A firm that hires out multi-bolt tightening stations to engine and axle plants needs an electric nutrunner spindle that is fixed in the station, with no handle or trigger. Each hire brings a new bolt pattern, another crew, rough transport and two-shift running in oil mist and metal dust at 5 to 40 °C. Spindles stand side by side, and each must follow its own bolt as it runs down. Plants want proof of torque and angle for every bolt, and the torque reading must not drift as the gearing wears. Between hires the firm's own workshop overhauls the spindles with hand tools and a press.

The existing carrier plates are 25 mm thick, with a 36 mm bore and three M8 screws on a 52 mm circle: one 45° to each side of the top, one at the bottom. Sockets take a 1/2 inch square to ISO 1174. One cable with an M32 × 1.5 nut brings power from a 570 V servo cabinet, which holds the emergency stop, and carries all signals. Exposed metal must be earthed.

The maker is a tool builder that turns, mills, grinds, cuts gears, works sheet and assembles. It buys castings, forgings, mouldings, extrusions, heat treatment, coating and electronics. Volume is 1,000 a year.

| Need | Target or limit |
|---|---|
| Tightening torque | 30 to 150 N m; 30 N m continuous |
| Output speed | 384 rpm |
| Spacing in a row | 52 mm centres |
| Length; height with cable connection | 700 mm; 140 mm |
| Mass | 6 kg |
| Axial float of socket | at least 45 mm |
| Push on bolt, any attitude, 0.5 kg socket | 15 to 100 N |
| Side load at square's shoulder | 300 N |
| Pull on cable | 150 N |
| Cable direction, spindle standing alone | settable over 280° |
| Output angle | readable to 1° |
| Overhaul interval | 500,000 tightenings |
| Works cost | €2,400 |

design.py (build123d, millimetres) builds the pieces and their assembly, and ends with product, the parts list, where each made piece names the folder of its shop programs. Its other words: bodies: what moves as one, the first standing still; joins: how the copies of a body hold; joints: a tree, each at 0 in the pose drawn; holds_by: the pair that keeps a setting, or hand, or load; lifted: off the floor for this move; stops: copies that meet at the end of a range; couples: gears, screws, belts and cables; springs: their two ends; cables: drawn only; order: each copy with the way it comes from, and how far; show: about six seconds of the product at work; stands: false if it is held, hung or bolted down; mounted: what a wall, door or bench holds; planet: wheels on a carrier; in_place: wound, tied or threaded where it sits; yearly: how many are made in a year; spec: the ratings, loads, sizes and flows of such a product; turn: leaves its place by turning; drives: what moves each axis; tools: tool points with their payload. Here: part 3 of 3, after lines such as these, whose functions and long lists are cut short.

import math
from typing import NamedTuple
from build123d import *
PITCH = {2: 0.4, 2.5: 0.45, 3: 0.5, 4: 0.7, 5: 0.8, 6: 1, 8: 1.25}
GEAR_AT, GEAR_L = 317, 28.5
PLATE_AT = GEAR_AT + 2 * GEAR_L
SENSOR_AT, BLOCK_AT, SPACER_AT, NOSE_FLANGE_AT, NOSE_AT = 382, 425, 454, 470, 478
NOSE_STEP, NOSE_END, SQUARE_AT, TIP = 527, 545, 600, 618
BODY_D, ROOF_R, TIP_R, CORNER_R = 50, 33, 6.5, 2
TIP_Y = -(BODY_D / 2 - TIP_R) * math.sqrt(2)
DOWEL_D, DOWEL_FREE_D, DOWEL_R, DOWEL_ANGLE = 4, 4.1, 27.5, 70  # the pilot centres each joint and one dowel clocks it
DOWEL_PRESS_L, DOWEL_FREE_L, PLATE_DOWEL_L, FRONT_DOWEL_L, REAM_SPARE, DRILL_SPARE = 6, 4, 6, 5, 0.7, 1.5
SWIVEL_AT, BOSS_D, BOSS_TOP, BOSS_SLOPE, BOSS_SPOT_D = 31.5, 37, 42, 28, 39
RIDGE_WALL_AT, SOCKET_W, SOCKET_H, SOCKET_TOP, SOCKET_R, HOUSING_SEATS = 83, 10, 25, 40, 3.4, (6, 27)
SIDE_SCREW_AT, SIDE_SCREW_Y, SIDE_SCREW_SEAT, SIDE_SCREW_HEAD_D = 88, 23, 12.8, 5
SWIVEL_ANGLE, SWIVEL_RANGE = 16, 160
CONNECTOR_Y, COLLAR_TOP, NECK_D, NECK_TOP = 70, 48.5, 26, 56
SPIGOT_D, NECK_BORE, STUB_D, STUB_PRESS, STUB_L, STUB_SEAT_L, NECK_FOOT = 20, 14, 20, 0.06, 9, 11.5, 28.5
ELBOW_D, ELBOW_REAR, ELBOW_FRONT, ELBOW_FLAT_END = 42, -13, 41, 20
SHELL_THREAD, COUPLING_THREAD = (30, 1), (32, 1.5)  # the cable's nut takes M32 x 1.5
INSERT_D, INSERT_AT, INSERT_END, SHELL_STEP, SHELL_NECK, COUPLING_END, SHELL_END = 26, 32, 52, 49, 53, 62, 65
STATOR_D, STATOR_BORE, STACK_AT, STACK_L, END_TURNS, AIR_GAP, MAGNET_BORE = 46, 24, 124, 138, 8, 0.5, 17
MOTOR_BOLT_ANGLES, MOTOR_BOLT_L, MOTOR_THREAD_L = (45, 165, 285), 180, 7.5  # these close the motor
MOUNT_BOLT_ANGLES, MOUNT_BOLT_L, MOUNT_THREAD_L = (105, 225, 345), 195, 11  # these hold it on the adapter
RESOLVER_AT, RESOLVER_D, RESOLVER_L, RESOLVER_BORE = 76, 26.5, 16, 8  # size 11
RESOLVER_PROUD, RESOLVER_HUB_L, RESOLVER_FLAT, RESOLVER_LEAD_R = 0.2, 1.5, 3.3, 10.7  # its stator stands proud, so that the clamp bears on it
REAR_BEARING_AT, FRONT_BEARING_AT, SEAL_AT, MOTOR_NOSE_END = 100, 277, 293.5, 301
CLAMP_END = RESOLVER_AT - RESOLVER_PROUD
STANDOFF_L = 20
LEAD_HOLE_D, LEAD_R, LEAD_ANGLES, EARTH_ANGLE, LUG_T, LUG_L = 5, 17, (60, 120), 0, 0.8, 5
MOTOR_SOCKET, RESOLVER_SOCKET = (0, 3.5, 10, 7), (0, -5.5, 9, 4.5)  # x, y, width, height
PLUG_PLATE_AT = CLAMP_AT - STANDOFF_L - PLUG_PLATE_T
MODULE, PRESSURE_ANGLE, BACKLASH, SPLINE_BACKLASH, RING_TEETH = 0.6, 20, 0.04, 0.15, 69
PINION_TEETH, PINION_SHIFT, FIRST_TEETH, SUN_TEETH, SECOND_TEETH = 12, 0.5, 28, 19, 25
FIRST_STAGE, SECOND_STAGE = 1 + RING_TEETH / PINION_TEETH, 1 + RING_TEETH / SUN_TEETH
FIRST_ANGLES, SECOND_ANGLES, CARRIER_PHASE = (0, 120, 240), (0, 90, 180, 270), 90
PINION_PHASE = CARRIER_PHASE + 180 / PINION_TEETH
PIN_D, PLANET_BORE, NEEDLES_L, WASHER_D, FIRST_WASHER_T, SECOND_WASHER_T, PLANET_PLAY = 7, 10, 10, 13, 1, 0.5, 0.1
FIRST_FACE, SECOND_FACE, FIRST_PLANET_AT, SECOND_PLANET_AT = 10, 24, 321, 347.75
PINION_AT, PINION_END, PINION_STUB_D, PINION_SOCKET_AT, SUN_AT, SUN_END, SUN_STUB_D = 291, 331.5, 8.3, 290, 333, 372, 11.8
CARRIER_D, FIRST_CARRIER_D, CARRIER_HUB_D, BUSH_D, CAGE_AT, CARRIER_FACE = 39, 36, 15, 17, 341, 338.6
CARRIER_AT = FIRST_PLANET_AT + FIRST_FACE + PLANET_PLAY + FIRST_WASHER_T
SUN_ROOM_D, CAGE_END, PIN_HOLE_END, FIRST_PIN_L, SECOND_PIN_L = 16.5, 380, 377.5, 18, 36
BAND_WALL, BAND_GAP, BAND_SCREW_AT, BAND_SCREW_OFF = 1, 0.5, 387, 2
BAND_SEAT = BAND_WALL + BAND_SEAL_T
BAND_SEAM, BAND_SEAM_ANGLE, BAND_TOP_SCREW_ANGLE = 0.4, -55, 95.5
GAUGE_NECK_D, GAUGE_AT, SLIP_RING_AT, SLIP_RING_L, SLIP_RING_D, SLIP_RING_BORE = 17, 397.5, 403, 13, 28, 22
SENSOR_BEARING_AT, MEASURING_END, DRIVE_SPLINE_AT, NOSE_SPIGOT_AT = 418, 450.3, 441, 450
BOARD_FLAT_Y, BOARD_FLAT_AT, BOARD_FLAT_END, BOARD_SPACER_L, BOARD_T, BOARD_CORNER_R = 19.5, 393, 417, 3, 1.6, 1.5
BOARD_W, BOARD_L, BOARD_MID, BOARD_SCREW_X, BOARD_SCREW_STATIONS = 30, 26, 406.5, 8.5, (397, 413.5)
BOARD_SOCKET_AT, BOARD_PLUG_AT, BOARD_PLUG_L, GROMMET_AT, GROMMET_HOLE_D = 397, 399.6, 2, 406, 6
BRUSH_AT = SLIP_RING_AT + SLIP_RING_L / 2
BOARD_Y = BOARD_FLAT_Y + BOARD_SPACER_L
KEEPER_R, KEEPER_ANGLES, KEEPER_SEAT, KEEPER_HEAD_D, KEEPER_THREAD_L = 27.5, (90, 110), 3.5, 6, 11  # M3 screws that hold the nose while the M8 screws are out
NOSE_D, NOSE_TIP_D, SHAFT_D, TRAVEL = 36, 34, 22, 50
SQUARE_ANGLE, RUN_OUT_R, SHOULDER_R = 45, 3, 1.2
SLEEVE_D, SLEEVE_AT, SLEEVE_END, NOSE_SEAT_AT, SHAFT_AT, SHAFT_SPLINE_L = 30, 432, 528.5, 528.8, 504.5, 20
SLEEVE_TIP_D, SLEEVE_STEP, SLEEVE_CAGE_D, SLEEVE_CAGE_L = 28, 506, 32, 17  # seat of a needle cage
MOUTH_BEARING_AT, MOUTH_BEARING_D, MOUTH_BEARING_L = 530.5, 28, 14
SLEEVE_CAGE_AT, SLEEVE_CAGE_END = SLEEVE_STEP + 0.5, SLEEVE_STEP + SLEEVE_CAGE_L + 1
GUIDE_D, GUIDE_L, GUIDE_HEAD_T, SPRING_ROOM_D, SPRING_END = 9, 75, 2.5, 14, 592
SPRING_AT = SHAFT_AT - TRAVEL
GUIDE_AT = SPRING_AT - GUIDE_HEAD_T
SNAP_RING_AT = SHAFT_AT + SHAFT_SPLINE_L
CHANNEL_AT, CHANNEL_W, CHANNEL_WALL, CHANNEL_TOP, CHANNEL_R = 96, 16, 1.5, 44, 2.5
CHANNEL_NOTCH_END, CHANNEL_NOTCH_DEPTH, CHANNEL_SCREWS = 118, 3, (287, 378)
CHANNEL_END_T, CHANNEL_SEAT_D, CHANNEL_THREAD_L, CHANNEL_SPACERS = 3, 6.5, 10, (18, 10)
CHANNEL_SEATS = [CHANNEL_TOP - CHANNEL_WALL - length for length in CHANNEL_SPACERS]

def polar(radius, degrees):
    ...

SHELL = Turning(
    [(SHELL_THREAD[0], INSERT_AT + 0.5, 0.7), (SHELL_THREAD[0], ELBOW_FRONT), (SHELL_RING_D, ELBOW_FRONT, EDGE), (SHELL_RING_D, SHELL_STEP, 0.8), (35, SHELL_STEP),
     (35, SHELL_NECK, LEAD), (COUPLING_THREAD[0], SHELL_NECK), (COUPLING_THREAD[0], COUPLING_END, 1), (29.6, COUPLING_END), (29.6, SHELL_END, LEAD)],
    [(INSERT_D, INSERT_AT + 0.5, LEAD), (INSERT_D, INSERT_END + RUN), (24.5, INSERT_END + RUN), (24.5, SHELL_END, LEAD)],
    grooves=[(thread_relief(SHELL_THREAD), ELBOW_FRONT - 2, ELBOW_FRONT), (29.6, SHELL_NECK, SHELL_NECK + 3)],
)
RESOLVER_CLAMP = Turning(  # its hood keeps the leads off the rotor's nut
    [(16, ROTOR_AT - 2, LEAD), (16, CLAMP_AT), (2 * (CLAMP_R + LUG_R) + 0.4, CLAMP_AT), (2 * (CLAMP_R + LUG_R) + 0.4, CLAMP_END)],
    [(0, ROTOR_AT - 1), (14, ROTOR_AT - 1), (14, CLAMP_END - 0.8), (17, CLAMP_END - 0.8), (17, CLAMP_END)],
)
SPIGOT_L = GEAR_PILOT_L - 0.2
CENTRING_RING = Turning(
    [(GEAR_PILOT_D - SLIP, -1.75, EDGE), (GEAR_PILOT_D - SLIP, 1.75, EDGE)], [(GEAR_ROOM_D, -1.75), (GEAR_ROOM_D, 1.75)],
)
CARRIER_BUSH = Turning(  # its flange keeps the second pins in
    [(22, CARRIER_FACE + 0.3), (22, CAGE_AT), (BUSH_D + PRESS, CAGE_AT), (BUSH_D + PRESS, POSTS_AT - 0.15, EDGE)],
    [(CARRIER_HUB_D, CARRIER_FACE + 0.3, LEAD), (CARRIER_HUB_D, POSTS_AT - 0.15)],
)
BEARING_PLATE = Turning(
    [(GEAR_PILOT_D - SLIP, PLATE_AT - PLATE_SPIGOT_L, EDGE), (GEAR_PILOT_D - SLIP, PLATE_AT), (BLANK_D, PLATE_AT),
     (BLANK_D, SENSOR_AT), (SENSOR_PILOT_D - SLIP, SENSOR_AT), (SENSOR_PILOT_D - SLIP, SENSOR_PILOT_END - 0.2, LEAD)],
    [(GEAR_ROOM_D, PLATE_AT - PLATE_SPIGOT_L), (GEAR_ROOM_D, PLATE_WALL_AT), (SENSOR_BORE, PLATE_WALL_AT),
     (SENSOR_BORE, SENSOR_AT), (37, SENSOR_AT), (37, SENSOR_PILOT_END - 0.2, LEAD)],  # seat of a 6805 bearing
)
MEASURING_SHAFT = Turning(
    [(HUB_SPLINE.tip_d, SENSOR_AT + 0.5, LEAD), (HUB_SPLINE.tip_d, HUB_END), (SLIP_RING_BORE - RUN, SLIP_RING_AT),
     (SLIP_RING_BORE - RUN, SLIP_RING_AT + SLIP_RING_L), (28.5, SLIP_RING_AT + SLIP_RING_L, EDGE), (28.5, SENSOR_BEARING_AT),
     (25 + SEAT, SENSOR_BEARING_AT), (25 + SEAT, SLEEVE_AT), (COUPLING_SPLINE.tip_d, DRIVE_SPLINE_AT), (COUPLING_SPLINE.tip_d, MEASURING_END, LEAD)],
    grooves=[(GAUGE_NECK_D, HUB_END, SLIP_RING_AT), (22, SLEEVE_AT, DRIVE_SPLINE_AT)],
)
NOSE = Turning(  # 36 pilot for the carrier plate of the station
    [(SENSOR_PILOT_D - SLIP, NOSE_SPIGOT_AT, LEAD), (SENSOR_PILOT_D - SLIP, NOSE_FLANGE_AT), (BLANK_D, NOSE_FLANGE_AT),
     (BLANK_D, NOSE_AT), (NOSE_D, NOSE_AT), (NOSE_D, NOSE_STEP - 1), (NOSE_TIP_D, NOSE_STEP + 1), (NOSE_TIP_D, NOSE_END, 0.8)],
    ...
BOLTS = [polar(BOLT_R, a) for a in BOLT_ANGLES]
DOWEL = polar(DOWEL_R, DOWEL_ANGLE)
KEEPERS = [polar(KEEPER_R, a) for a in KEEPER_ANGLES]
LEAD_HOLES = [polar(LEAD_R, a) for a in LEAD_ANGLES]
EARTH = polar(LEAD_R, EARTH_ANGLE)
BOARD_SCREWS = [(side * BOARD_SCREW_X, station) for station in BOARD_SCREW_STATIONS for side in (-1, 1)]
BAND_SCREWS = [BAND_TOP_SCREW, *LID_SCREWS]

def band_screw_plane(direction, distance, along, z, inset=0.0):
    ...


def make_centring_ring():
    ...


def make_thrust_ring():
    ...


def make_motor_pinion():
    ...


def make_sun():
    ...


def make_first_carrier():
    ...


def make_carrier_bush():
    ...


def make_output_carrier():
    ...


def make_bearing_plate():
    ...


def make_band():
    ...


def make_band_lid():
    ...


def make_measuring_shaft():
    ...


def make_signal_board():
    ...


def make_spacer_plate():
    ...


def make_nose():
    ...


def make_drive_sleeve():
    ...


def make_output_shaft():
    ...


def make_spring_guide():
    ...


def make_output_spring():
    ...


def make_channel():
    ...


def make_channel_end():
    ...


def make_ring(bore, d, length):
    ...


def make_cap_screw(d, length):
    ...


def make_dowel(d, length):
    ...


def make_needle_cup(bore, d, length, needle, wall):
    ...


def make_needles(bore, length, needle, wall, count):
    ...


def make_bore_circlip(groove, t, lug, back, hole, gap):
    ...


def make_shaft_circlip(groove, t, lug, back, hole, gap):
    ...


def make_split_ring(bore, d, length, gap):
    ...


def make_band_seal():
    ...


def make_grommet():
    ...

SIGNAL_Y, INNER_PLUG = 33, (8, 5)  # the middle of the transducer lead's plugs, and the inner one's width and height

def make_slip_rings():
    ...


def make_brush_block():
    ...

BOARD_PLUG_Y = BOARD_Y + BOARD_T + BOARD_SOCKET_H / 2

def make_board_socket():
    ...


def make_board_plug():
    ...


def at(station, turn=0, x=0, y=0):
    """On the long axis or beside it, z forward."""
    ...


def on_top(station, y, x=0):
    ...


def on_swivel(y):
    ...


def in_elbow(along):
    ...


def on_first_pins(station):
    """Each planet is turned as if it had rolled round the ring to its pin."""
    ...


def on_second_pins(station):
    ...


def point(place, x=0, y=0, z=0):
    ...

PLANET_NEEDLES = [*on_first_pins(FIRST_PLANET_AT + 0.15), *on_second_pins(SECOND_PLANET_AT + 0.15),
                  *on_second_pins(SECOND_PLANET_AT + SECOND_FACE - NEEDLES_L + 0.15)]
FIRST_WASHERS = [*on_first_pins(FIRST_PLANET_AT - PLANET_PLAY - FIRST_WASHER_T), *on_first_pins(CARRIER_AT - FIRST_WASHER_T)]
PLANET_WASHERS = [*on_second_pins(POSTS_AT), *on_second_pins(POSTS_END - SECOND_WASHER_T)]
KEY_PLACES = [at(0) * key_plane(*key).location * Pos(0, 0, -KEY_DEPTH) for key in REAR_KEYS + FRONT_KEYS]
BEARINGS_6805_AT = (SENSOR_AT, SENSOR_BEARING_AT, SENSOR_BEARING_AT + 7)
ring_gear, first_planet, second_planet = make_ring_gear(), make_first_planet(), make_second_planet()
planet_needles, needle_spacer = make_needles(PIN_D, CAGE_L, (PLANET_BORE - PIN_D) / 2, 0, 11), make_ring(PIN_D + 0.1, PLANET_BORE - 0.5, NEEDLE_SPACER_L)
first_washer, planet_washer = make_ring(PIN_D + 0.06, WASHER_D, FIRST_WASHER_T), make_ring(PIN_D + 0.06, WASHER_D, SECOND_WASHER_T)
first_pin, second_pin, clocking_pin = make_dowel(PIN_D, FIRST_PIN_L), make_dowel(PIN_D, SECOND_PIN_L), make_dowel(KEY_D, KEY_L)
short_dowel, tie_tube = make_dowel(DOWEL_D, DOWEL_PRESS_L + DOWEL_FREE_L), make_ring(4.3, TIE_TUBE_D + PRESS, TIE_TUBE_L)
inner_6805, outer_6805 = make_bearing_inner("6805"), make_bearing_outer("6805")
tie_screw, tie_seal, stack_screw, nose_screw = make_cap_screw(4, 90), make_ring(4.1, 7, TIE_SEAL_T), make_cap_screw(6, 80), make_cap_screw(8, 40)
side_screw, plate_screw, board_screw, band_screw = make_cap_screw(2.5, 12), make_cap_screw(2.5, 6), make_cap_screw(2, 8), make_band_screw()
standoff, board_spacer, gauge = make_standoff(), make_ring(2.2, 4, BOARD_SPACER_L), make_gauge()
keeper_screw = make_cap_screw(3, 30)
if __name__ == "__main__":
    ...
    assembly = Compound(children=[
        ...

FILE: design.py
        *[at(GEAR_AT + k * GEAR_L) * ring_gear for k in (0, 1)],  # Ring gear
        at(GEAR_AT + GEAR_L + CENTRING_RING.start) * make_centring_ring(),  # Centring ring
        *[at(GEAR_AT + k * GEAR_L - DOWEL_FREE_L, 0, *DOWEL) * short_dowel for k in (0, 1)],  # Short dowel
        at(PLATE_AT - PLATE_DOWEL_L, 0, *DOWEL) * make_dowel(DOWEL_D, SENSOR_AT - PLATE_AT + 2 * PLATE_DOWEL_L),  # Long dowel
        at(GEAR_AT + SPIGOT_L) * make_thrust_ring(),  # Thrust ring
        at(PINION_AT, PINION_PHASE) * make_motor_pinion(),  # Motor pinion
        at(SUN_AT, CARRIER_PHASE) * make_sun(),  # Sun
        *[place * first_planet for place in on_first_pins(FIRST_PLANET_AT)],  # First planet
        *[place * second_planet for place in on_second_pins(SECOND_PLANET_AT)],  # Second planet
        *[place * planet_needles for place in PLANET_NEEDLES],  # Planet needles
        *[place * needle_spacer for place in on_second_pins(SECOND_PLANET_AT + NEEDLES_L)],  # Needle spacer
        *[place * first_washer for place in FIRST_WASHERS],  # First washer
        *[place * planet_washer for place in PLANET_WASHERS],  # Planet washer
        *[place * first_pin for place in on_first_pins(FIRST_PLANET_AT - FIRST_WASHER_T + PLANET_PLAY)],  # First pin
        *[place * second_pin for place in on_second_pins(PIN_HOLE_END - SECOND_PIN_L)],  # Second pin
        at(CARRIER_AT, CARRIER_PHASE) * make_first_carrier(),  # First carrier
        at(CARRIER_BUSH.start) * make_carrier_bush(),  # Carrier bush
        at(CAGE_AT, CARRIER_PHASE) * make_output_carrier(),  # Output carrier
        at(SENSOR_AT + 7) * make_shaft_circlip(23.9, 1.2, 4.4, 3, 2, 4.2),  # Carrier circlip
        at(BEARING_PLATE.start) * make_bearing_plate(),  # Bearing plate
        *[at(station) * inner_6805 for station in BEARINGS_6805_AT],  # Spindle bearing inner
        *[at(station) * outer_6805 for station in BEARINGS_6805_AT],  # Spindle bearing outer
        at(SLEEVE_AT) * make_bore_circlip(39, 1.5, 5.1, 3.6, 2.5, 7),  # Transducer circlip
        at(MEASURING_SHAFT.start, CARRIER_PHASE) * make_measuring_shaft(),  # Measuring shaft
        *[at(GAUGE_AT - 3.5, turn) * gauge for turn in (90, 270)],  # Gauge pair
        at(SLIP_RING_AT) * make_slip_rings(),  # Slip rings
        on_top(BRUSH_AT, BOARD_Y) * make_brush_block(),  # Brush block
        on_top(BOARD_MID, BOARD_Y) * make_signal_board(),  # Signal board
        *[on_top(station, BOARD_FLAT_Y, x) * board_spacer for x, station in BOARD_SCREWS],  # Board spacer
        *[on_top(station, BOARD_Y + BOARD_T, x) * board_screw for x, station in BOARD_SCREWS],  # Board screw
        at(BOARD_PLUG_AT, 0, 0, BOARD_PLUG_Y) * make_board_socket(),  # Board socket
        at(BOARD_PLUG_AT, 0, 0, BOARD_PLUG_Y) * make_board_plug(),  # Board plug
        at(SENSOR_AT) * make_band_seal(),  # Band seal
        at(SENSOR_AT) * make_band(),  # Band
        at(SENSOR_AT) * make_band_lid(),  # Band lid
        on_top(GROMMET_AT, ROOF_R) * make_grommet(),  # Band grommet
        *[at(0) * band_screw_plane(*screw, BAND_SCREW_AT).location * band_screw for screw in BAND_SCREWS],  # Band screw
        at(SPACER_AT) * make_spacer_plate(),  # Spacer plate
        at(SPACER_AT - FRONT_DOWEL_L, 0, *DOWEL) * make_dowel(DOWEL_D, NOSE_FLANGE_AT - SPACER_AT + 2 * FRONT_DOWEL_L),  # Front dowel
        at(NOSE.start) * make_nose(),  # Nose
        *[at(NOSE_AT - KEEPER_SEAT, 0, *p) * keeper_screw for p in KEEPERS],  # Keeper screw
        *[at(NOSE_AT, 0, *p) * nose_screw for p in BOLTS],  # Nose screw
        at(NOSE_SPIGOT_AT + 0.5) * make_needle_cup(30, 37, 20, 2.5, 1),  # Nose bearing cup
        at(NOSE_SPIGOT_AT + 0.5) * make_needles(30, 20, 2.5, 1, 31),  # Nose needles
        at(SLEEVE_CAGE_AT) * make_needles(SLEEVE_TIP_D, SLEEVE_CAGE_L, (SLEEVE_CAGE_D - SLEEVE_TIP_D) / 2, 0, 29),  # Sleeve needles
        at(MOUTH_BEARING_AT) * make_needle_cup(SHAFT_D, MOUTH_BEARING_D, MOUTH_BEARING_L, 2.2, 0.8),  # Mouth bearing cup
        at(MOUTH_BEARING_AT) * make_needles(SHAFT_D, MOUTH_BEARING_L, 2.2, 0.8, 23),  # Mouth needles
        at(SLEEVE_AT, CARRIER_PHASE) * make_drive_sleeve(),  # Drive sleeve
        at(GUIDE_AT - 1.2) * make_bore_circlip(24.1, 1.2, 4.2, 2.5, 2, 4.8),  # Guide circlip
        at(GUIDE_AT) * make_spring_guide(),  # Spring guide
        at(SPRING_AT) * make_output_spring(),  # Output spring
        at(SNAP_RING_AT) * make_split_ring(22.7, 26.2, 1.2, 4),  # Snap ring
        at(SHAFT_AT, CARRIER_PHASE + SQUARE_ANGLE) * make_output_shaft(),  # Output shaft
        at(CHANNEL_AT) * make_channel(),  # Channel
        at(BLOCK_AT - CHANNEL_END_T, 0, 0, CHANNEL_TOP - CHANNEL_WALL - 0.1) * make_channel_end(),  # Channel end
        on_top(CHANNEL_SCREWS[0], CHANNEL_SEATS[0]) * make_ring(4.3, 6, CHANNEL_SPACERS[0]),  # Long channel spacer
        on_top(CHANNEL_SCREWS[1], CHANNEL_SEATS[1]) * make_ring(4.3, 6, CHANNEL_SPACERS[1]),  # Short channel spacer
        on_top(CHANNEL_SCREWS[0], CHANNEL_TOP) * make_cap_screw(4, 25),  # Long channel screw
        on_top(CHANNEL_SCREWS[1], CHANNEL_TOP) * make_cap_screw(4, 20),  # Short channel screw
    ])


# ================================================================ the product
def made(folder, material, finish, **more):
    return {"folder": folder, "material": material, "finish": finish, **more}


def bought(name, material, finish, grams, **more):
    return {"bought": name, "material": material, "finish": finish, "grams": grams, **more}


def thread(male, size, start, end):
    return {"male": male, "d": size[0], "pitch": size[1], "from": [0, 0, start], "to": [0, 0, end]}


def copies(name, *numbers):
    return [f"{name}-{n}" for n in numbers or (1,)]


def one(*names):
    return [f"{name}-1" for name in names]


def put(names, way, travel):
    return {"put": names if isinstance(names, list) else [names], "from": way, "travel": travel}


def first(name):
    return {"put": [name]}


def way(place, z=1):
    return [round(b - a, 4) for a, b in zip(point(place), point(place, z=z))]


def run(body, *stops):
    """Points of a cable, each as (x, y, station, direction) about the long axis."""
    return [[body, point(at(station, 0, x, y)), [dz, dy, -dx]] for x, y, station, (dx, dy, dz) in stops]


def from_connector(x, back):
    """Out of the insert and down the neck, x beside its axis and back toward the heel."""
    return [["connector", point(in_elbow(INSERT_AT), x, back), way(in_elbow(0), -1)], ["connector", point(in_elbow(11), x, back), way(in_elbow(0), -1)],
            ["connector", point(on_swivel(NECK_TOP + 1), x, back), [0, -1, 0]], *run("frame", (x, NECK_FOOT, SWIVEL_AT - back, DOWNWARD))]


def through_shield(hole, dx=0, dy=0):
    """Through a hole of the rear shield to the stator's end turns."""
    return run("frame", *[(hole[0] + dx, hole[1] + dy, station, FORWARD) for station in (RESOLVER_AT, STACK_AT - END_TURNS)])


def cable(d, colour, *stretches):
    return {"d": d, "finish": f"{colour} plastic", "through": [stop for stretch in stretches for stop in stretch]}


ALUMINIUM, STRONG_ALUMINIUM = "aluminium 6061-T6", "aluminium 7075-T6"
GEAR_STEEL, ALLOY, C45 = "case-hardening steel 16MnCr5", "alloy steel 42CrMo4", "steel C45"
BLACK, BLACKENED, GOLD = "#17181b anodised aluminium", "#191a1f blackened steel", "#eeb230 anodised aluminium"
MOTOR = "frameless brushless servo motor 46 x 138, 4 poles, 570 V, 12000 rpm, 1.1 N m at 2.1 A, 5.5 N m peak, with PTC"
RESOLVER = "brushless frameless resolver size 11, bore 8 with a flat, 7 V 10 kHz"
NOSE_BEARING, MOUTH_BEARING = "drawn cup needle bearing HK3020, 30 x 37 x 20", "drawn cup needle bearing HK2214 RS, 22 x 28 x 14, sealed at its outer end"
REAR, FRONT, TOP, BELOW = [-1, 0, 0], [1, 0, 0], [0, 1, 0], [0, -1, 0]
FORWARD, DOWNWARD = (0, 0, 1), (0, -1, 0)
LONG_AXIS = {"at": point(at(0)), "axis": FRONT}
THREE, FOUR = (1, 2, 3), (1, 2, 3, 4)
PHASES = [(-2.2, 1.9, "black"), (0, 1.9, "red"), (2.2, 1.9, "white")]
OUTWARD = [way(at(0, CARRIER_PHASE + a) * Rot(0, 90, 0)) for a in SECOND_ANGLES]
BAND_SWING, LID_WAY = {"at": point(at(0, 0, 0, TIP_Y)), "axis": FRONT, "angle": 18}, [0, 0, -1]
PLUGS_AT, SOCKETS_END = PLUG_PLATE_AT - 7, PLUG_PLATE_AT + 6
MOTOR_RPM, RATIO = 12000, FIRST_STAGE * SECOND_STAGE

product = {
    "name": "Fixtured electric nutrunner spindle, 150 N m",
    "yearly": 1000,
    # Every thread is set with medium threadlocker; the motor's pilots, the swivel's bush and the housing's front face get a film of sealant.
    # Lubricant: synthetic lithium-complex EP gear grease, NLGI 1, with MoS2 (tooth friction 0.06 to 0.08): 12 g in the gear housings, between the motor's
    # lip seal and the closed carrier bearing, and 5 g in the nose and on the splines. It is renewed at each overhaul. O-rings and swivel get silicone grease.
    # Every anodised or painted piece is masked for coating on its threads and wherever a screw or a neighbour clamps it,
    # so that bare metal carries the earth from piece to piece.
    "pieces": {
        "Rear cap": made("rear_cap", ALUMINIUM, BLACK),
        "Rear housing": made("rear_housing", "aluminium A356", "#17181b paint"),
        "Swivel bush": made("swivel_bush", ALUMINIUM, BLACK),
        "Swivel neck": made("swivel_neck", ALUMINIUM, BLACK),
        "Elbow": made("elbow", ALUMINIUM, BLACK, threads=[thread(False, SHELL_THREAD, INSERT_AT + 2.5 - ELBOW_REAR, ELBOW_FRONT - ELBOW_REAR)]),
        "Connector shell": made("connector_shell", ALUMINIUM, BLACK, threads=[thread(True, SHELL_THREAD, 0, ELBOW_FRONT - 2 - SHELL.start),
                                                                            thread(True, COUPLING_THREAD, SHELL_NECK + 3 - SHELL.start, COUPLING_END - SHELL.start)]),
        "Rear shield": made("rear_shield", ALUMINIUM, "#3a3b3e anodised aluminium"),
        "Motor tube": made("motor_tube", ALUMINIUM, BLACK),
        "Front shield": made("front_shield", ALUMINIUM, BLACK),
        "Rotor shaft": made("rotor_shaft", ALLOY, "steel"),
        "Resolver clamp": made("resolver_clamp", ALUMINIUM, "aluminium"),
        "Plug plate": made("plug_plate", "stainless steel 304", "stainless steel"),
        "Motor adapter": made("motor_adapter", STRONG_ALUMINIUM, BLACK),
        "Ring gear": made("ring_gear", ALLOY, BLACKENED),
        "Centring ring": made("centring_ring", C45, "steel"),
        "Thrust ring": made("thrust_ring", "spring steel", "steel"),
        "Motor pinion": made("motor_pinion", GEAR_STEEL, "steel"),
        "Sun": made("sun", GEAR_STEEL, "steel"),
        "First planet": made("first_planet", GEAR_STEEL, "steel"),
        "Second planet": made("second_planet", GEAR_STEEL, "steel"),
        "First carrier": made("first_carrier", ALLOY, "steel"),
        "Carrier bush": made("carrier_bush", "phosphor bronze", "bronze"),
        "Output carrier": made("output_carrier", ALLOY, "steel"),
        "Bearing plate": made("bearing_plate", STRONG_ALUMINIUM, BLACK),
        "Transducer body": made("transducer_body", C45, BLACKENED),
        "Band": made("band", "aluminium 6063-T6", GOLD),
        "Band lid": made("band_lid", "aluminium 6063-T6", GOLD),
        "Measuring shaft": made("measuring_shaft", ALLOY, "steel"),
        "Signal board": made("signal_board", "FR4", "green"),
        "Spacer plate": made("spacer_plate", STRONG_ALUMINIUM, BLACK),
        "Nose": made("nose", C45, BLACKENED),
        "Drive sleeve": made("drive_sleeve", ALLOY, "steel"),
        "Output shaft": made("output_shaft", ALLOY, "bright steel"),
        "Spring guide": made("spring_guide", STRONG_ALUMINIUM, "aluminium"),
        "Output spring": made("output_spring", "spring steel", "steel"),
        "Channel": made("channel", "aluminium 6063-T6", GOLD),
        "Channel end": made("channel_end", "FR4", "black plastic"),
        "Stator stack": bought(MOTOR, "laminated silicon steel, wound in its slots", "steel", 930),
        "Stator windings": bought(MOTOR, "copper, potted", "copper", 70),
        "Magnet rotor": bought(MOTOR, "steel sleeve with neodymium magnets", "nickel", 200),
        "Resolver stator": bought(RESOLVER, "laminated steel and copper", "steel", 30),
        "Resolver rotor": bought(RESOLVER, "laminated steel and copper", "copper", 14),
        "Gauge pair": bought("foil strain gauge, two grids at 45 degrees, 350 ohm", "constantan on polyimide", "#d9821e plastic", 0.03),
        "Slip rings": bought("slip ring barrel, 4 solid silver rings, bore 22", "coin silver on epoxy", "silver", 11),
        "Brush block": bought("brush block, 4 pairs of sprung silver-graphite brushes, solder pins", "PBT", "black plastic", 1.2),
        "Connector insert": bought("keyed connector insert 26 mm, 4 power contacts 630 V 30 A, earth leading and sprung to the shell, 14 signal contacts",
                                   "PBT", "#d2501e plastic", 20),
        "Dust cap": bought("push-on dust cap for M32", "LDPE", "#cdd2da plastic", 3.5),
        "Signal socket": bought("rectangular feed-through socket, 6 ways, 30 V 1 A, with two M2.5 brass inserts", "PBT", "black plastic", 4,
                                threads=[{"male": False, "d": 2.5, "pitch": 0.45, "from": [side * SOCKET_W / 2, SIDE_SCREW_Y, SIDE_SCREW_AT - RIDGE_WALL_AT],
                                          "to": [0, SIDE_SCREW_Y, SIDE_SCREW_AT - RIDGE_WALL_AT]} for side in (-1, 1)]),
        "Signal plug": bought("rectangular cable plug, 6 ways, 30 V 1 A", "PBT", "black plastic", 5),
        "Inner signal plug": bought("keyed cable plug, 6 ways at 1.5 mm, 30 V 1 A", "PA6", "white plastic", 0.4),
        "Motor socket": bought("keyed snap-in socket, 6 ways at 3 mm, 600 V, 8.5 A continuous and 25 A for 2 s", "PA6", "white plastic", 1.2),
        "Motor plug": bought("keyed cable plug, 6 ways at 3 mm, 600 V, 8.5 A continuous and 25 A for 2 s", "PA6", "white plastic", 1.2),
        "Resolver socket": bought("keyed snap-in socket, 6 ways, 30 V 1 A", "PA6", "white plastic", 0.5),
        "Resolver plug": bought("keyed cable plug, 6 ways, 30 V 1 A", "PA6", "white plastic", 0.5),
        "Board socket": bought("board socket JST SM06B-SRSS-TB, 6 ways", "PA6", "white plastic", 0.15),
        "Board plug": bought("cable plug JST SHR-06V-S, 6 ways", "PA6", "white plastic", 0.1),
        "Cable sleeve": bought("slit snap bush for a 14 mm hole, bore 12.4, grip 36.5", "PA6", "black plastic", 1.4),
        "Lead liner": bought("silicone insulating sleeve 4.3 x 5, 33 long, 2.5 kV", "silicone", "white rubber", 0.25),
        "Tie tube": bought("rigid insulating tube 4.3 x 5, 72 long, 2.5 kV", "PA6", "white plastic", 0.4),
        "Band seal": bought("self-adhesive nitrile sealing tape 43 x 0.6, one turn with a scarfed lap, punched", "rubber NBR", "black rubber", 5, flexible=True),
        "Band grommet": bought("rubber grommet for a 6 mm hole and a 2.8 mm cable, 1.5 mm panel", "rubber", "black rubber", 0.25, flexible=True),
        "Earth washer": bought("spring lock washer M3, DIN 7980, square section, 3.1 x 5.6 x 1", "zinc steel", "zinc steel", 0.102),
        "Tie seal": bought("bonded seal M4, 4.1 x 7 x 1, nitrile", "steel with a nitrile lip", "zinc steel", 0.15),
        "Long channel spacer": bought("round spacer M4 x 18, bore 4.3, outside 6, brass", "brass", "brass", 2.1),
        "Short channel spacer": bought("round spacer M4 x 10, bore 4.3, outside 6, brass", "brass", "brass", 1.2),
        "Earth lug": bought("crimp ring terminal M3, bent 90 degrees, 1.5 mm2", "tinned copper", "tin", 0.6),
        "Rear bearing inner": {"bought": "BEARING 6900"},
        "Rear bearing outer": {"bought": "BEARING 6900"},  # it floats: the wave washer pushes it forward against its balls
        "Front bearing inner": {"bought": "BEARING 6002"},
        "Front bearing outer": {"bought": "BEARING 6002"},
        "Spindle bearing inner": {"bought": "BEARING 6805"},
        "Spindle bearing outer": {"bought": "BEARING 6805"},
        "Planet needles": bought("needle roller and cage assembly K7x10x10, C0 3.6 kN", "bearing steel 100Cr6 needles in a cage", "bright steel", 1),
        "Sleeve needles": bought("needle roller and cage assembly K28x32x17", "bearing steel 100Cr6 needles in a steel cage", "bright steel", 14),
        "Needle spacer": bought("spacer ring 7.1 x 9.5 x 4, steel", "hardened steel", "steel", 1),
        "Nose bearing cup": bought(NOSE_BEARING, "case-hardened sheet steel", "bright steel", 21.45),
        "Nose needles": bought(NOSE_BEARING, "bearing steel 100Cr6 needles in a steel cage", "bright steel", 17.55),
        "Mouth bearing cup": bought(MOUTH_BEARING, "case-hardened sheet steel", "bright steel", 9),
        "Mouth needles": bought(MOUTH_BEARING, "bearing steel 100Cr6 needles in a steel cage", "bright steel", 7),
        "Shaft seal": bought("rotary shaft seal 15 x 26 x 7, type A, fkm", "rubber FKM", "black rubber", 5.5),
        "Cap seal": {"bought": "ORING 39x1.5"},
        "Swivel seal": {"bought": "ORING 17x1.5"},
        "Insert seal": {"bought": "ORING 23x1.5"},
        "Swivel wave washer": bought("wave spring washer 20 x 28 x 0.5, free height 1.5, 200 N at 0.9", "spring steel", "bright steel", 1.15, flexible=True),
        "Bearing wave washer": bought("wave spring washer for bearing 6900, 21.7 x 17.8 x 0.25, 25 N", "spring steel", "bright steel", 0.24, flexible=True),
        "Swivel shim": bought("shim ring 20 x 28 x 0.5, steel, DIN 988", "steel strip, cold rolled", "steel", 1.2),
        "First washer": bought("hardened thrust washer 7 x 13 x 1", "hardened steel, 58 HRC", "steel", 0.73),
        "Planet washer": bought("hardened thrust washer 7 x 13 x 0.5", "hardened steel, 58 HRC", "steel", 0.37),
        "Swivel circlip": bought("shaft circlip DIN 471 20 x 1.2, groove 19 x 1.3", "spring steel", "blackened spring steel", 1.308, flexible=True),

        "Rotor circlip": bought("shaft circlip DIN 471 15 x 1, groove 14.3 x 1.1", "spring steel", "blackened spring steel", 0.718, flexible=True),
        "Carrier circlip": bought("shaft circlip DIN 471 25 x 1.2, groove 23.9 x 1.3", "spring steel", "blackened spring steel", 1.838, flexible=True),
        "Shield circlip": bought("bore circlip DIN 472 32 x 1.2, groove 33.7 x 1.3", "spring steel", "blackened spring steel", 2.277, flexible=True),
        "Transducer circlip": bought("bore circlip DIN 472 37 x 1.5, groove 39 x 1.6", "spring steel", "blackened spring steel", 3.7, flexible=True),
        "Guide circlip": bought("bore circlip DIN 472 23 x 1.2, groove 24.1 x 1.3", "spring steel", "blackened spring steel", 1.3, flexible=True),
        "Snap ring": bought("bore circlip without lugs (snap ring SB 25), 1.75 x 1.2, groove 26.2 x 1.3", "spring steel",
                            "blackened spring steel", 1.2, flexible=True),
        "Stop pin": bought("hardened dowel pin 3 m6 x 8, steel, ISO 8734", "hardened steel, 60 HRC", "ground steel", 0.44),
        "Clocking pin": bought("hardened dowel pin 2 m6 x 5, steel, ISO 8734", "hardened steel, 60 HRC", "ground steel", 0.12),
        "Short dowel": bought("hardened dowel pin 4 m6 x 10, steel, ISO 8734", "hardened steel, 60 HRC", "ground steel", 0.99),
        "Long dowel": bought("hardened dowel pin 4 m6 x 20, steel, ISO 8734", "hardened steel, 60 HRC", "ground steel", 1.97),
        "Front dowel": bought("hardened dowel pin 4 m6 x 26, steel, ISO 8734", "hardened steel, 60 HRC", "ground steel", 2.56),
        "First pin": bought("hardened and ground bearing pin 7 h6 x 18", "hardened steel, 60 HRC", "ground steel", 5.4),
        "Second pin": bought("hardened and ground bearing pin 7 h6 x 36", "hardened steel, 60 HRC", "ground steel", 10.8),
        "Standoff": bought("male-female hexagon standoff M2.5 x 20 + 6, 4.5 across flats, brass", "brass", "brass", 2.9,
                           threads=[thread(True, (2.5, 0.45), 0, -6), thread(False, (2.5, 0.45), STANDOFF_L, STANDOFF_L - 7)]),
        "Board spacer": bought("round spacer M2 x 3, bore 2.2, outside 4, brass", "brass", "brass", 0.22),
        "Resolver nut": {"bought": "ISO4035 M6"},
        **{name: bought(f"socket head motor through bolt M3 x {length}, 12.9, thread 18 long", "alloy steel", "blackened steel", grams,
                        threads=[thread(True, (3, PITCH[3]), 18 - length, -length)])
           for name, length, grams in (("Motor bolt", MOTOR_BOLT_L, 10.3), ("Mounting bolt", MOUNT_BOLT_L, 11.1))},
        "Band screw": bought("extra-low head socket screw M3 x 4, head 6 x 0.8", "alloy steel", "blackened steel", 0.35, threads=[thread(True, (3, PITCH[3]), 0, -4)]),
        **{name: {"bought": size, "finish": "blackened steel"} for name, size in {
            "Tie screw": "ISO4762 M4x90", "Stack screw": "ISO4762 M6x80", "Nose screw": "ISO4762 M8x40", "Keeper screw": "ISO4762 M3x30",
            "Socket screw": "ISO4762 M2.5x12",
            "Plate screw": "ISO4762 M2.5x6", "Earth screw": "ISO4762 M3x8", "Board screw": "ISO4762 M2x8", "Swivel screw": "ISO4026 M5x10",
            "Long channel screw": "ISO4762 M4x25", "Short channel screw": "ISO4762 M4x20"}.items()},
    },
    "bodies": {  # a needle cage rolls between its shaft and its cup, and is listed with the shaft
        "frame": one("Transducer body"),
        "connector": one("Swivel neck", "Swivel seal", "Swivel shim", "Swivel circlip", "Cable sleeve", "Elbow", "Connector shell", "Insert seal",
                         "Connector insert", "Dust cap"),
        "spindle": [*one("Output carrier", "Carrier bush", "Carrier circlip", "Measuring shaft", "Slip rings", "Drive sleeve", "Nose needles", "Mouth needles",
                         "Sleeve needles", "Guide circlip", "Spring guide", "Output spring", "Snap ring"),
                    *copies("Second pin", *FOUR), *copies("Spindle bearing inner", *THREE), *copies("Gauge pair", 1, 2),
                    *copies("Planet needles", *range(4, 12)), *copies("Needle spacer", *FOUR), *copies("Planet washer", *range(1, 9))],
        "output": one("Output shaft"),
        "first carrier": [*one("First carrier", "Sun"), *copies("First pin", *THREE), *copies("Planet needles", *THREE), *copies("First washer", *range(1, 7))],
        "rotor": one("Rotor shaft", "Magnet rotor", "Rear bearing inner", "Front bearing inner", "Rotor circlip", "Resolver rotor", "Resolver nut", "Motor pinion"),
        **{f"first planet {n}": [f"First planet-{n}"] for n in THREE},
        **{f"second planet {n}": [f"Second planet-{n}"] for n in FOUR},
    },
    "joins": [
        *[[*one(a, b), how] for a, b, how in (
            ("Stop pin", "Swivel bush", "press"), ("Swivel neck", "Elbow", "press"), ("Cable sleeve", "Swivel neck", "snap"),
            ("Dust cap", "Connector shell", "press"),
            ("Signal socket", "Rear housing", "glue"),  # bedded in silicone, as is the housing's front face
            ("Stator stack", "Motor tube", "press"),  # shrunk in
            ("Motor pinion", "Rotor shaft", "glue"),  # retaining compound keeps it on its seat; the spline carries the torque
            ("Magnet rotor", "Rotor shaft", "glue"), ("Shaft seal", "Front shield", "press"),
            ("Rear bearing inner", "Rotor shaft", "press"), ("Front bearing inner", "Rotor shaft", "press"),
            ("Motor socket", "Plug plate", "snap"), ("Resolver socket", "Plug plate", "snap"),
            ("Motor plug", "Motor socket", "press"), ("Resolver plug", "Resolver socket", "press"),  # held by their contacts and latches
            ("Signal plug", "Signal socket", "press"), ("Inner signal plug", "Signal socket", "press"), ("Board plug", "Board socket", "press"),  # likewise
            ("Board socket", "Signal board", "solder"), ("Brush block", "Signal board", "solder"), ("Slip rings", "Measuring shaft", "glue"),
            ("Carrier bush", "Output carrier", "press"), ("Spindle bearing inner", "Output carrier", "press"),
            ("Nose bearing cup", "Nose", "press"), ("Mouth bearing cup", "Nose", "press"), ("Channel end", "Channel", "glue"),
            ("Front dowel", "Spacer plate", "press"), ("Long dowel", "Bearing plate", "press"), ("Band seal", "Transducer body", "glue"))],
        *[[f"Lead liner-{n}", "Rear shield-1", "press"] for n in (1, 2)],
        *[[f"Tie tube-{n}", "Rear shield-1", "press"] for n in THREE],
        *[[f"Clocking pin-{n}", "Rear shield-1" if n < 3 else "Front shield-1", "press"] for n in FOUR],
        *[[f"Spindle bearing inner-{n}", "Measuring shaft-1", "press"] for n in (2, 3)],
        *[[f"Gauge pair-{n}", "Measuring shaft-1", "glue"] for n in (1, 2)],
        *[[f"Short dowel-{n}", f"Ring gear-{n}", "press"] for n in (1, 2)],
        *[[f"First pin-{n}", "First carrier-1", "press"] for n in THREE],
        *[[f"Second pin-{n}", "Output carrier-1", "press"] for n in FOUR],
    ],
    "joints": [
        {"name": "spindle", "type": "hinge", "on": "frame", "moves": "spindle", **LONG_AXIS, "at": point(at(SENSOR_BEARING_AT + 7))},
        {"name": "slide", "type": "slide", "on": "spindle", "moves": "output", **LONG_AXIS, "at": point(at(SNAP_RING_AT)), "range": [-TRAVEL, 0]},
        {"name": "swivel", "type": "hinge", "on": "frame", "moves": "connector", "at": point(on_swivel(BOSS_TOP - 2)), "axis": [0, -1, 0],
         "range": [-SWIVEL_RANGE - SWIVEL_ANGLE, SWIVEL_RANGE - SWIVEL_ANGLE], "holds_by": one("Swivel wave washer", "Swivel shim"), "lifted": True},
        {"name": "first carrier", "type": "hinge", "on": "spindle", "moves": "first carrier", **LONG_AXIS, "at": point(at(CAGE_AT + 3))},
        {"name": "rotor", "type": "hinge", "on": "frame", "moves": "rotor", **LONG_AXIS, "at": point(at(FRONT_BEARING_AT + 4.5))},
        *[{"name": f"{stage} planet {n}", "type": "hinge", "on": carrier, "moves": f"{stage} planet {n}", "at": point(place), "axis": FRONT}
          for stage, carrier, places in (("second", "spindle", on_second_pins(SECOND_PLANET_AT + SECOND_FACE / 2)),
                                         ("first", "first carrier", on_first_pins(FIRST_PLANET_AT + FIRST_FACE / 2)))
          for n, place in enumerate(places, 1)],
    ],
    "stops": [
        {"joint": "slide", "at": 0, "between": one("Output shaft", "Snap ring")},
        {"joint": "slide", "at": -TRAVEL, "between": one("Output shaft", "Spring guide")},
        *[{"joint": "swivel", "at": end - SWIVEL_ANGLE, "between": one("Swivel neck", "Stop pin")} for end in (-SWIVEL_RANGE, SWIVEL_RANGE)],
    ],
    "couples": [
        *[{"follows": f"second planet {n}", "drive": "spindle", "ratio": -RING_TEETH / SECOND_TEETH,
           "between": [f"Second planet-{n}", "Ring gear-2"], "planet": True} for n in FOUR],
        {"follows": "first carrier", "drive": "spindle", "ratio": SECOND_STAGE - 1, "between": one("Sun", "Second planet"), "planet": True},
        *[{"follows": f"first planet {n}", "drive": "spindle", "ratio": -SECOND_STAGE * RING_TEETH / FIRST_TEETH,
           "between": [f"First planet-{n}", "Ring gear-1"], "planet": True} for n in THREE],
        {"follows": "rotor", "drive": "spindle", "ratio": RATIO, "between": one("Motor pinion", "First planet"), "planet": True},
    ],
    "springs": [{"copy": "Output spring-1", "from": ["spindle", point(at(SPRING_AT))], "to": ["output", point(at(SPRING_END))]}],
    "drives": [{"joint": "spindle", "by": one("Stator stack", "Magnet rotor"), "rated": 30, "peak": 150, "speed": round(MOTOR_RPM * 6 / RATIO), "brake": False}],
    "tools": [{"on": "Output shaft-1", "at": point(at(TIP)), "payload_kg": 0.5}],
    # Supplies, all from the controller's cabinet through the one connector; its two-channel emergency stop cuts the servo amplifier there:
    #   570 V bus, three phases, 2.1 A continuous and 24 A peak, with the amplifier's short-circuit and I2t trips: amplifier - insert - motor plug - stator
    #   protective earth: insert, whose earth contact also touches the shell - motor plug - its own lug on the rear shield
    #   PTC in the winding: amplifier's thermal input - insert - motor plug - stator
    #   7 V 10 kHz, 50 mA: resolver input - insert - resolver plug - resolver stator (excitation, sine, cosine)
    #   12 V, 25 mA, current-limited: torque input - insert - inner signal plug - signal plug - channel - signal board;
    #     the same lead carries torque, its reference (half the bridge's supply), the shunt check's input and the 1-Wire memory
    #   5 V, made on that board: amplifier, reference, and the bridge (brushes - slip rings - gauges)
    # A lead with several cores is one cable: two for the PTC, six each for the resolver and the transducer, three for each pair of gauges
    "cables": [
        *[cable(1.8, colour, from_connector(x, back), run("frame", (x, MOTOR_SOCKET[1] + 13, SWIVEL_AT - back, DOWNWARD),
                                                          (x, MOTOR_SOCKET[1] - 1, PLUGS_AT, FORWARD)))
          for x, back, colour in PHASES],
        *[cable(1.8, colour, run("frame", (x, MOTOR_SOCKET[1] + 1, SOCKETS_END, FORWARD)), through_shield(LEAD_HOLES[0], *polar(1.15, angle)))
          for (x, _, colour), angle in zip(PHASES, (150, 270, 30))],
        cable(1.6, "blue", from_connector(-2.2, -0.3),  # PTC
              run("frame", (-2.2, MOTOR_SOCKET[1] + 14, SWIVEL_AT + 0.3, DOWNWARD), (-2.2, MOTOR_SOCKET[1] + 1.5, PLUGS_AT, FORWARD))),
        cable(1.6, "blue", run("frame", (-4, MOTOR_SOCKET[1] + 2, SOCKETS_END, FORWARD)), through_shield(LEAD_HOLES[1])),
        cable(1.8, "#8fb320", from_connector(2.2, -0.3),  # earth
              run("frame", (2.2, MOTOR_SOCKET[1] + 14, SWIVEL_AT + 0.3, DOWNWARD), (2.2, MOTOR_SOCKET[1] + 1.5, PLUGS_AT, FORWARD))),
        cable(1.8, "#8fb320", run("frame", (4, MOTOR_SOCKET[1], SOCKETS_END, FORWARD), (EARTH[0], EARTH[1] + 4.9, RESOLVER_AT - LUG_L, FORWARD))),
        cable(2.4, "grey", from_connector(0, 4.4),  # resolver
              run("frame", (0, RESOLVER_SOCKET[1] + 15, SWIVEL_AT - 4.4, DOWNWARD), (0, RESOLVER_SOCKET[1], PLUGS_AT, FORWARD))),
        cable(2.4, "grey", run("frame", (*RESOLVER_SOCKET[:2], SOCKETS_END, FORWARD),
                               *[(0, -RESOLVER_LEAD_R, station, FORWARD) for station in (RESOLVER_CLAMP.start + 1, CLAMP_END)])),
        cable(2.8, "black", from_connector(0, -2.6),  # transducer
              run("frame", (0, 19.5, SWIVEL_AT + 12, FORWARD), (0, SIGNAL_Y, RIDGE_WALL_AT - 6, FORWARD))),
        cable(2.8, "black", run("frame", (0, SIGNAL_Y, CHANNEL_NOTCH_END - 1, FORWARD), *[(4.75, 39.8, s, FORWARD) for s in (170, *CHANNEL_SCREWS)],
                                (0, 41, GROMMET_AT - 8.5, FORWARD), (0, ROOF_R - BAND_SEAT, GROMMET_AT, DOWNWARD))),
        *[cable(0.6, colour, run("frame", (0.3 * x, ROOF_R - BAND_SEAT, GROMMET_AT + 0.4 * (-1) ** k, DOWNWARD),
                                 (x, BOARD_PLUG_Y, BOARD_PLUG_AT + BOARD_PLUG_L, (0, 0, -1))))
          for k, colour in enumerate(("red", "black", "white", "green", "blue", "yellow")) for x in [k - 2.5]],  # its six cores fan out to the board's plug
        *[cable(0.8, "red", run("spindle", (0, side * (GAUGE_NECK_D / 2 + 0.8), GAUGE_AT - 1, FORWARD),
                                (0, side * (SLIP_RING_BORE / 2 + 1.2), SLIP_RING_AT, FORWARD)))
          for side in (-1, 1)],  # gauges to slip rings
    ],
    "order": [
        first("Transducer body-1"),
        {"group": "measuring shaft", "steps": [
            first("Measuring shaft-1"), put("Gauge pair-1", TOP, 10), put("Gauge pair-2", BELOW, 10), put("Slip rings-1", REAR, 40),
            *[put([f"Spindle bearing inner-{n}", f"Spindle bearing outer-{n}"], FRONT, 40) for n in (2, 3)]]},
        put("@measuring shaft", FRONT, 80),
        put("Transducer circlip-1", FRONT, 30),
        {"group": "sleeve", "steps": [
            first("Drive sleeve-1"), put("Guide circlip-1", REAR, 25), put("Spring guide-1", FRONT, 85), put("Output spring-1", FRONT, 85),
            put("Output shaft-1", FRONT, 95), put("Snap ring-1", FRONT, 100)]},
        put("@sleeve", FRONT, 30),
        {"group": "spacer", "steps": [first("Spacer plate-1"), put("Front dowel-1", FRONT, 25)]},
        put("@spacer", FRONT, 175),
        {"group": "nose", "steps": [first("Nose-1"), put("Sleeve needles-1", REAR, 80), put(one("Nose bearing cup", "Nose needles"), REAR, 25),
                                    put(one("Mouth bearing cup", "Mouth needles"), FRONT, 20)]},  # greased, as are the splines
        put("@nose", FRONT, 175),
        put(copies("Keeper screw", 1, 2), FRONT, 40),
        put(copies("Nose screw", *THREE), FRONT, 45),
        *[{"group": f"second planet {n}", "steps": [  # teeth, needles and washers of both stages are greased as they go in
            first(f"Second planet-{n}"), put(f"Needle spacer-{n}", REAR, 20), put(f"Planet needles-{n + 3}", REAR, 15),
            put(f"Planet needles-{n + 7}", FRONT, 15)]} for n in FOUR],
        {"group": "output stage", "steps": [
            first("Output carrier-1"), *[put(f"@second planet {n}", out, 20) for n, out in zip(FOUR, OUTWARD)],
            *[put(copies("Planet washer", n, n + 4), out, 20) for n, out in zip(FOUR, OUTWARD)],
            put(copies("Second pin", *FOUR), REAR, 40), put("Carrier bush-1", REAR, 10),
            put("Bearing plate-1", FRONT, 25), put(one("Spindle bearing inner", "Spindle bearing outer"), FRONT, 15), put("Carrier circlip-1", FRONT, 10),
            put("Long dowel-1", REAR, 55)]},
        put("@output stage", REAR, 20),
        put("Ring gear-2", REAR, 40),
        put(["Centring ring-1", "Short dowel-2"], REAR, 15),
        put("Ring gear-1", REAR, 15),
        put("Short dowel-1", REAR, 10),
        put("Sun-1", REAR, 60),
        *[{"group": f"first planet {n}", "steps": [first(f"First planet-{n}"), put(f"Planet needles-{n}", REAR, 15)]} for n in THREE],
        {"group": "first stage", "steps": [first("First carrier-1"), put(copies("First pin", *THREE), REAR, 12), put(copies("First washer", 4, 5, 6), REAR, 15),
                                           *[put(f"@first planet {n}", REAR, 15) for n in THREE], put(copies("First washer", *THREE), REAR, 5)]},
        put("@first stage", REAR, 40),
        put("Thrust ring-1", REAR, 10),
        put("Motor adapter-1", REAR, 10),
        put(copies("Stack screw", *THREE), REAR, 110),
        {"group": "rotor", "steps": [  # the rear bearing is pressed on by its inner ring, and passes through the stator's bore
            first("Rotor shaft-1"), put("Magnet rotor-1", REAR, 200), put(one("Rear bearing inner", "Rear bearing outer"), REAR, 40)]},
        {"group": "rear shield", "steps": [
            first("Rear shield-1"), *[put(f"Clocking pin-{n}", way(KEY_PLACES[n - 1]), 6) for n in (1, 2)],
            put("Bearing wave washer-1", FRONT, 15), put(copies("Lead liner", 1, 2), REAR, 40)]},
        {"group": "stator", "steps": [  # the tube is heated to 160 C, and a jig lines the stack's grooves up with its notches
            first("Motor tube-1"), put(one("Stator stack", "Stator windings"), FRONT, 175)]},
        {"group": "plug plate", "steps": [first("Plug plate-1"), put(one("Motor socket", "Resolver socket"), REAR, 10)]},
        {"group": "motor", "steps": [
            first("Front shield-1"), *[put(f"Clocking pin-{n}", way(KEY_PLACES[n - 1]), 6) for n in (3, 4)],
            put(one("Front bearing inner", "Front bearing outer"), REAR, 20), put("Shield circlip-1", REAR, 10),
            put("@rotor", REAR, 35), put("Rotor circlip-1", FRONT, 20), put("Shaft seal-1", FRONT, 12), put("Motor pinion-1", FRONT, 15),
            put("@stator", REAR, 220), put("@rear shield", REAR, 45), put(copies("Motor bolt", *THREE), REAR, 210),
            put(one("Resolver stator", "Resolver rotor"), REAR, 30), put("Resolver nut-1", REAR, 10),  # threadlocked; the flat takes the drag
            # phasing: direct current through two phases holds the rotor, and the resolver's stator is turned until it reads zero before the standoffs clamp it;
            # the clamp goes on in that one of its three positions which has the slot over the lead
            put("Resolver clamp-1", REAR, 10), put(copies("Standoff", *THREE), REAR, 10),
            put("Earth lug-1", REAR, 30), put("Earth washer-1", REAR, 30), put("Earth screw-1", REAR, 35),
            put("@plug plate", REAR, 10), put(copies("Plate screw", *THREE), REAR, 10)]},
        put("@motor", REAR, 50),
        put(copies("Mounting bolt", *THREE), REAR, 250),
        put(copies("Tie tube", *THREE), REAR, 40),
        {"group": "swivel bush", "steps": [first("Swivel bush-1"), put("Stop pin-1", TOP, 12)]},
        {"group": "insert", "steps": [first("Connector insert-1"), put("Insert seal-1", way(in_elbow(0)), 25)]},
        {"group": "connector", "steps": [  # the swivel is closed on the bench, under a press sleeve, before any lead goes through it
            first("Swivel neck-1"), put("Swivel seal-1", BELOW, 15), put("@swivel bush", BELOW, 22),
            *[put(name, BELOW, 8) for name in one("Swivel wave washer", "Swivel shim", "Swivel circlip")],
            put("Elbow-1", TOP, 15), put("Cable sleeve-1", BELOW, 45), put("@insert", way(in_elbow(0)), 20), put("Connector shell-1", way(in_elbow(0)), 40)]},
        {"group": "signal socket", "steps": [first("Signal socket-1"), put("Inner signal plug-1", REAR, 10)]},
        {"group": "rear end", "steps": [
            first("Rear housing-1"), put("@connector", TOP, 25), put("Swivel screw-1", FRONT, 55),
            put("@signal socket", FRONT, 20), put("Socket screw-1", [0, 0, 1], 20), put("Socket screw-2", [0, 0, -1], 20)]},
        put("@rear end", REAR, 90),
        put(one("Motor plug", "Resolver plug"), REAR, 55),
        {"group": "cap", "steps": [first("Rear cap-1"), put("Cap seal-1", FRONT, 10)]},
        put("@cap", REAR, 10),
        put(copies("Tie seal", *THREE), REAR, 10),
        put(copies("Tie screw", *THREE), REAR, 100),
        put("Signal plug-1", FRONT, 10),
        {"group": "board", "steps": [first("Signal board-1"), put("Board socket-1", TOP, 10), put("Brush block-1", BELOW, 10)]},
        put(copies("Board spacer", 1, 2, 3, 4), TOP, 20),
        put("@board", TOP, 25),
        put(copies("Board screw", 1, 2, 3, 4), TOP, 25),
        {"put": ["Board plug-1"], "path": [[3.3, 0, 0], [0, 15, 0]]},  # the bridge is then balanced by the board's trimmer
        {"put": ["Band seal-1"], "in_place": "wound"},
        put("Band grommet-1", TOP, 10),
        {**put("Band-1", way(at(0, BAND_SEAM_ANGLE + BAND_SWING["angle"] - 90) * Rot(0, 90, 0)), 70), "turn": BAND_SWING},
        put("Band lid-1", LID_WAY, 30),
        *[put(f"Band screw-{n}", way(at(0) * band_screw_plane(*screw, 0).location), 10) for n, screw in zip(THREE, BAND_SCREWS)],
        put(one("Long channel spacer", "Short channel spacer"), TOP, 10),
        {"group": "channel", "steps": [first("Channel-1"), put("Channel end-1", FRONT, 10)]},
        {"put": ["@channel"], "path": [[0, 17, 0], [20, 0, 0], [0, 10, 0]]},
        put(one("Long channel screw", "Short channel screw"), TOP, 30),
        put("Dust cap-1", way(in_elbow(0)), 15),
    ],
    "show": [
        {"move": {"swivel": 75}, "seconds": 0.8},
        {"move": {"slide": -40}, "seconds": 0.8},
        {"move": {"spindle": 1080, "slide": -8}, "seconds": 2.4, "steady": True},
        {"move": {"spindle": 1170}, "seconds": 1.2},
        {"move": {"slide": 0, "swivel": 0}, "seconds": 0.8},
    ],
    "stands": False,
    "mounted": one("Nose"),  # on its pilot, with three longer M8 screws through the station's carrier plate
    "spec": {"size": [TIP, 124, None], "grams": 5000,  # the mass is an estimate: 4.5 to 5.5 kg
             "volts": 570, "mates": [["Connector shell-1", "M32x1.5"]],
             "loads": [{"joint": "spindle", "newton_metres": 150},
                       {"on": "Connector shell-1", "newtons": 150, "way": TOP, "at": point(in_elbow(SHELL_STEP))},  # a pull on the cable
                       {"on": "Output shaft-1", "newtons": 300, "way": TOP, "at": point(at(SQUARE_AT))}]},  # the socket meets a bolt off centre
}
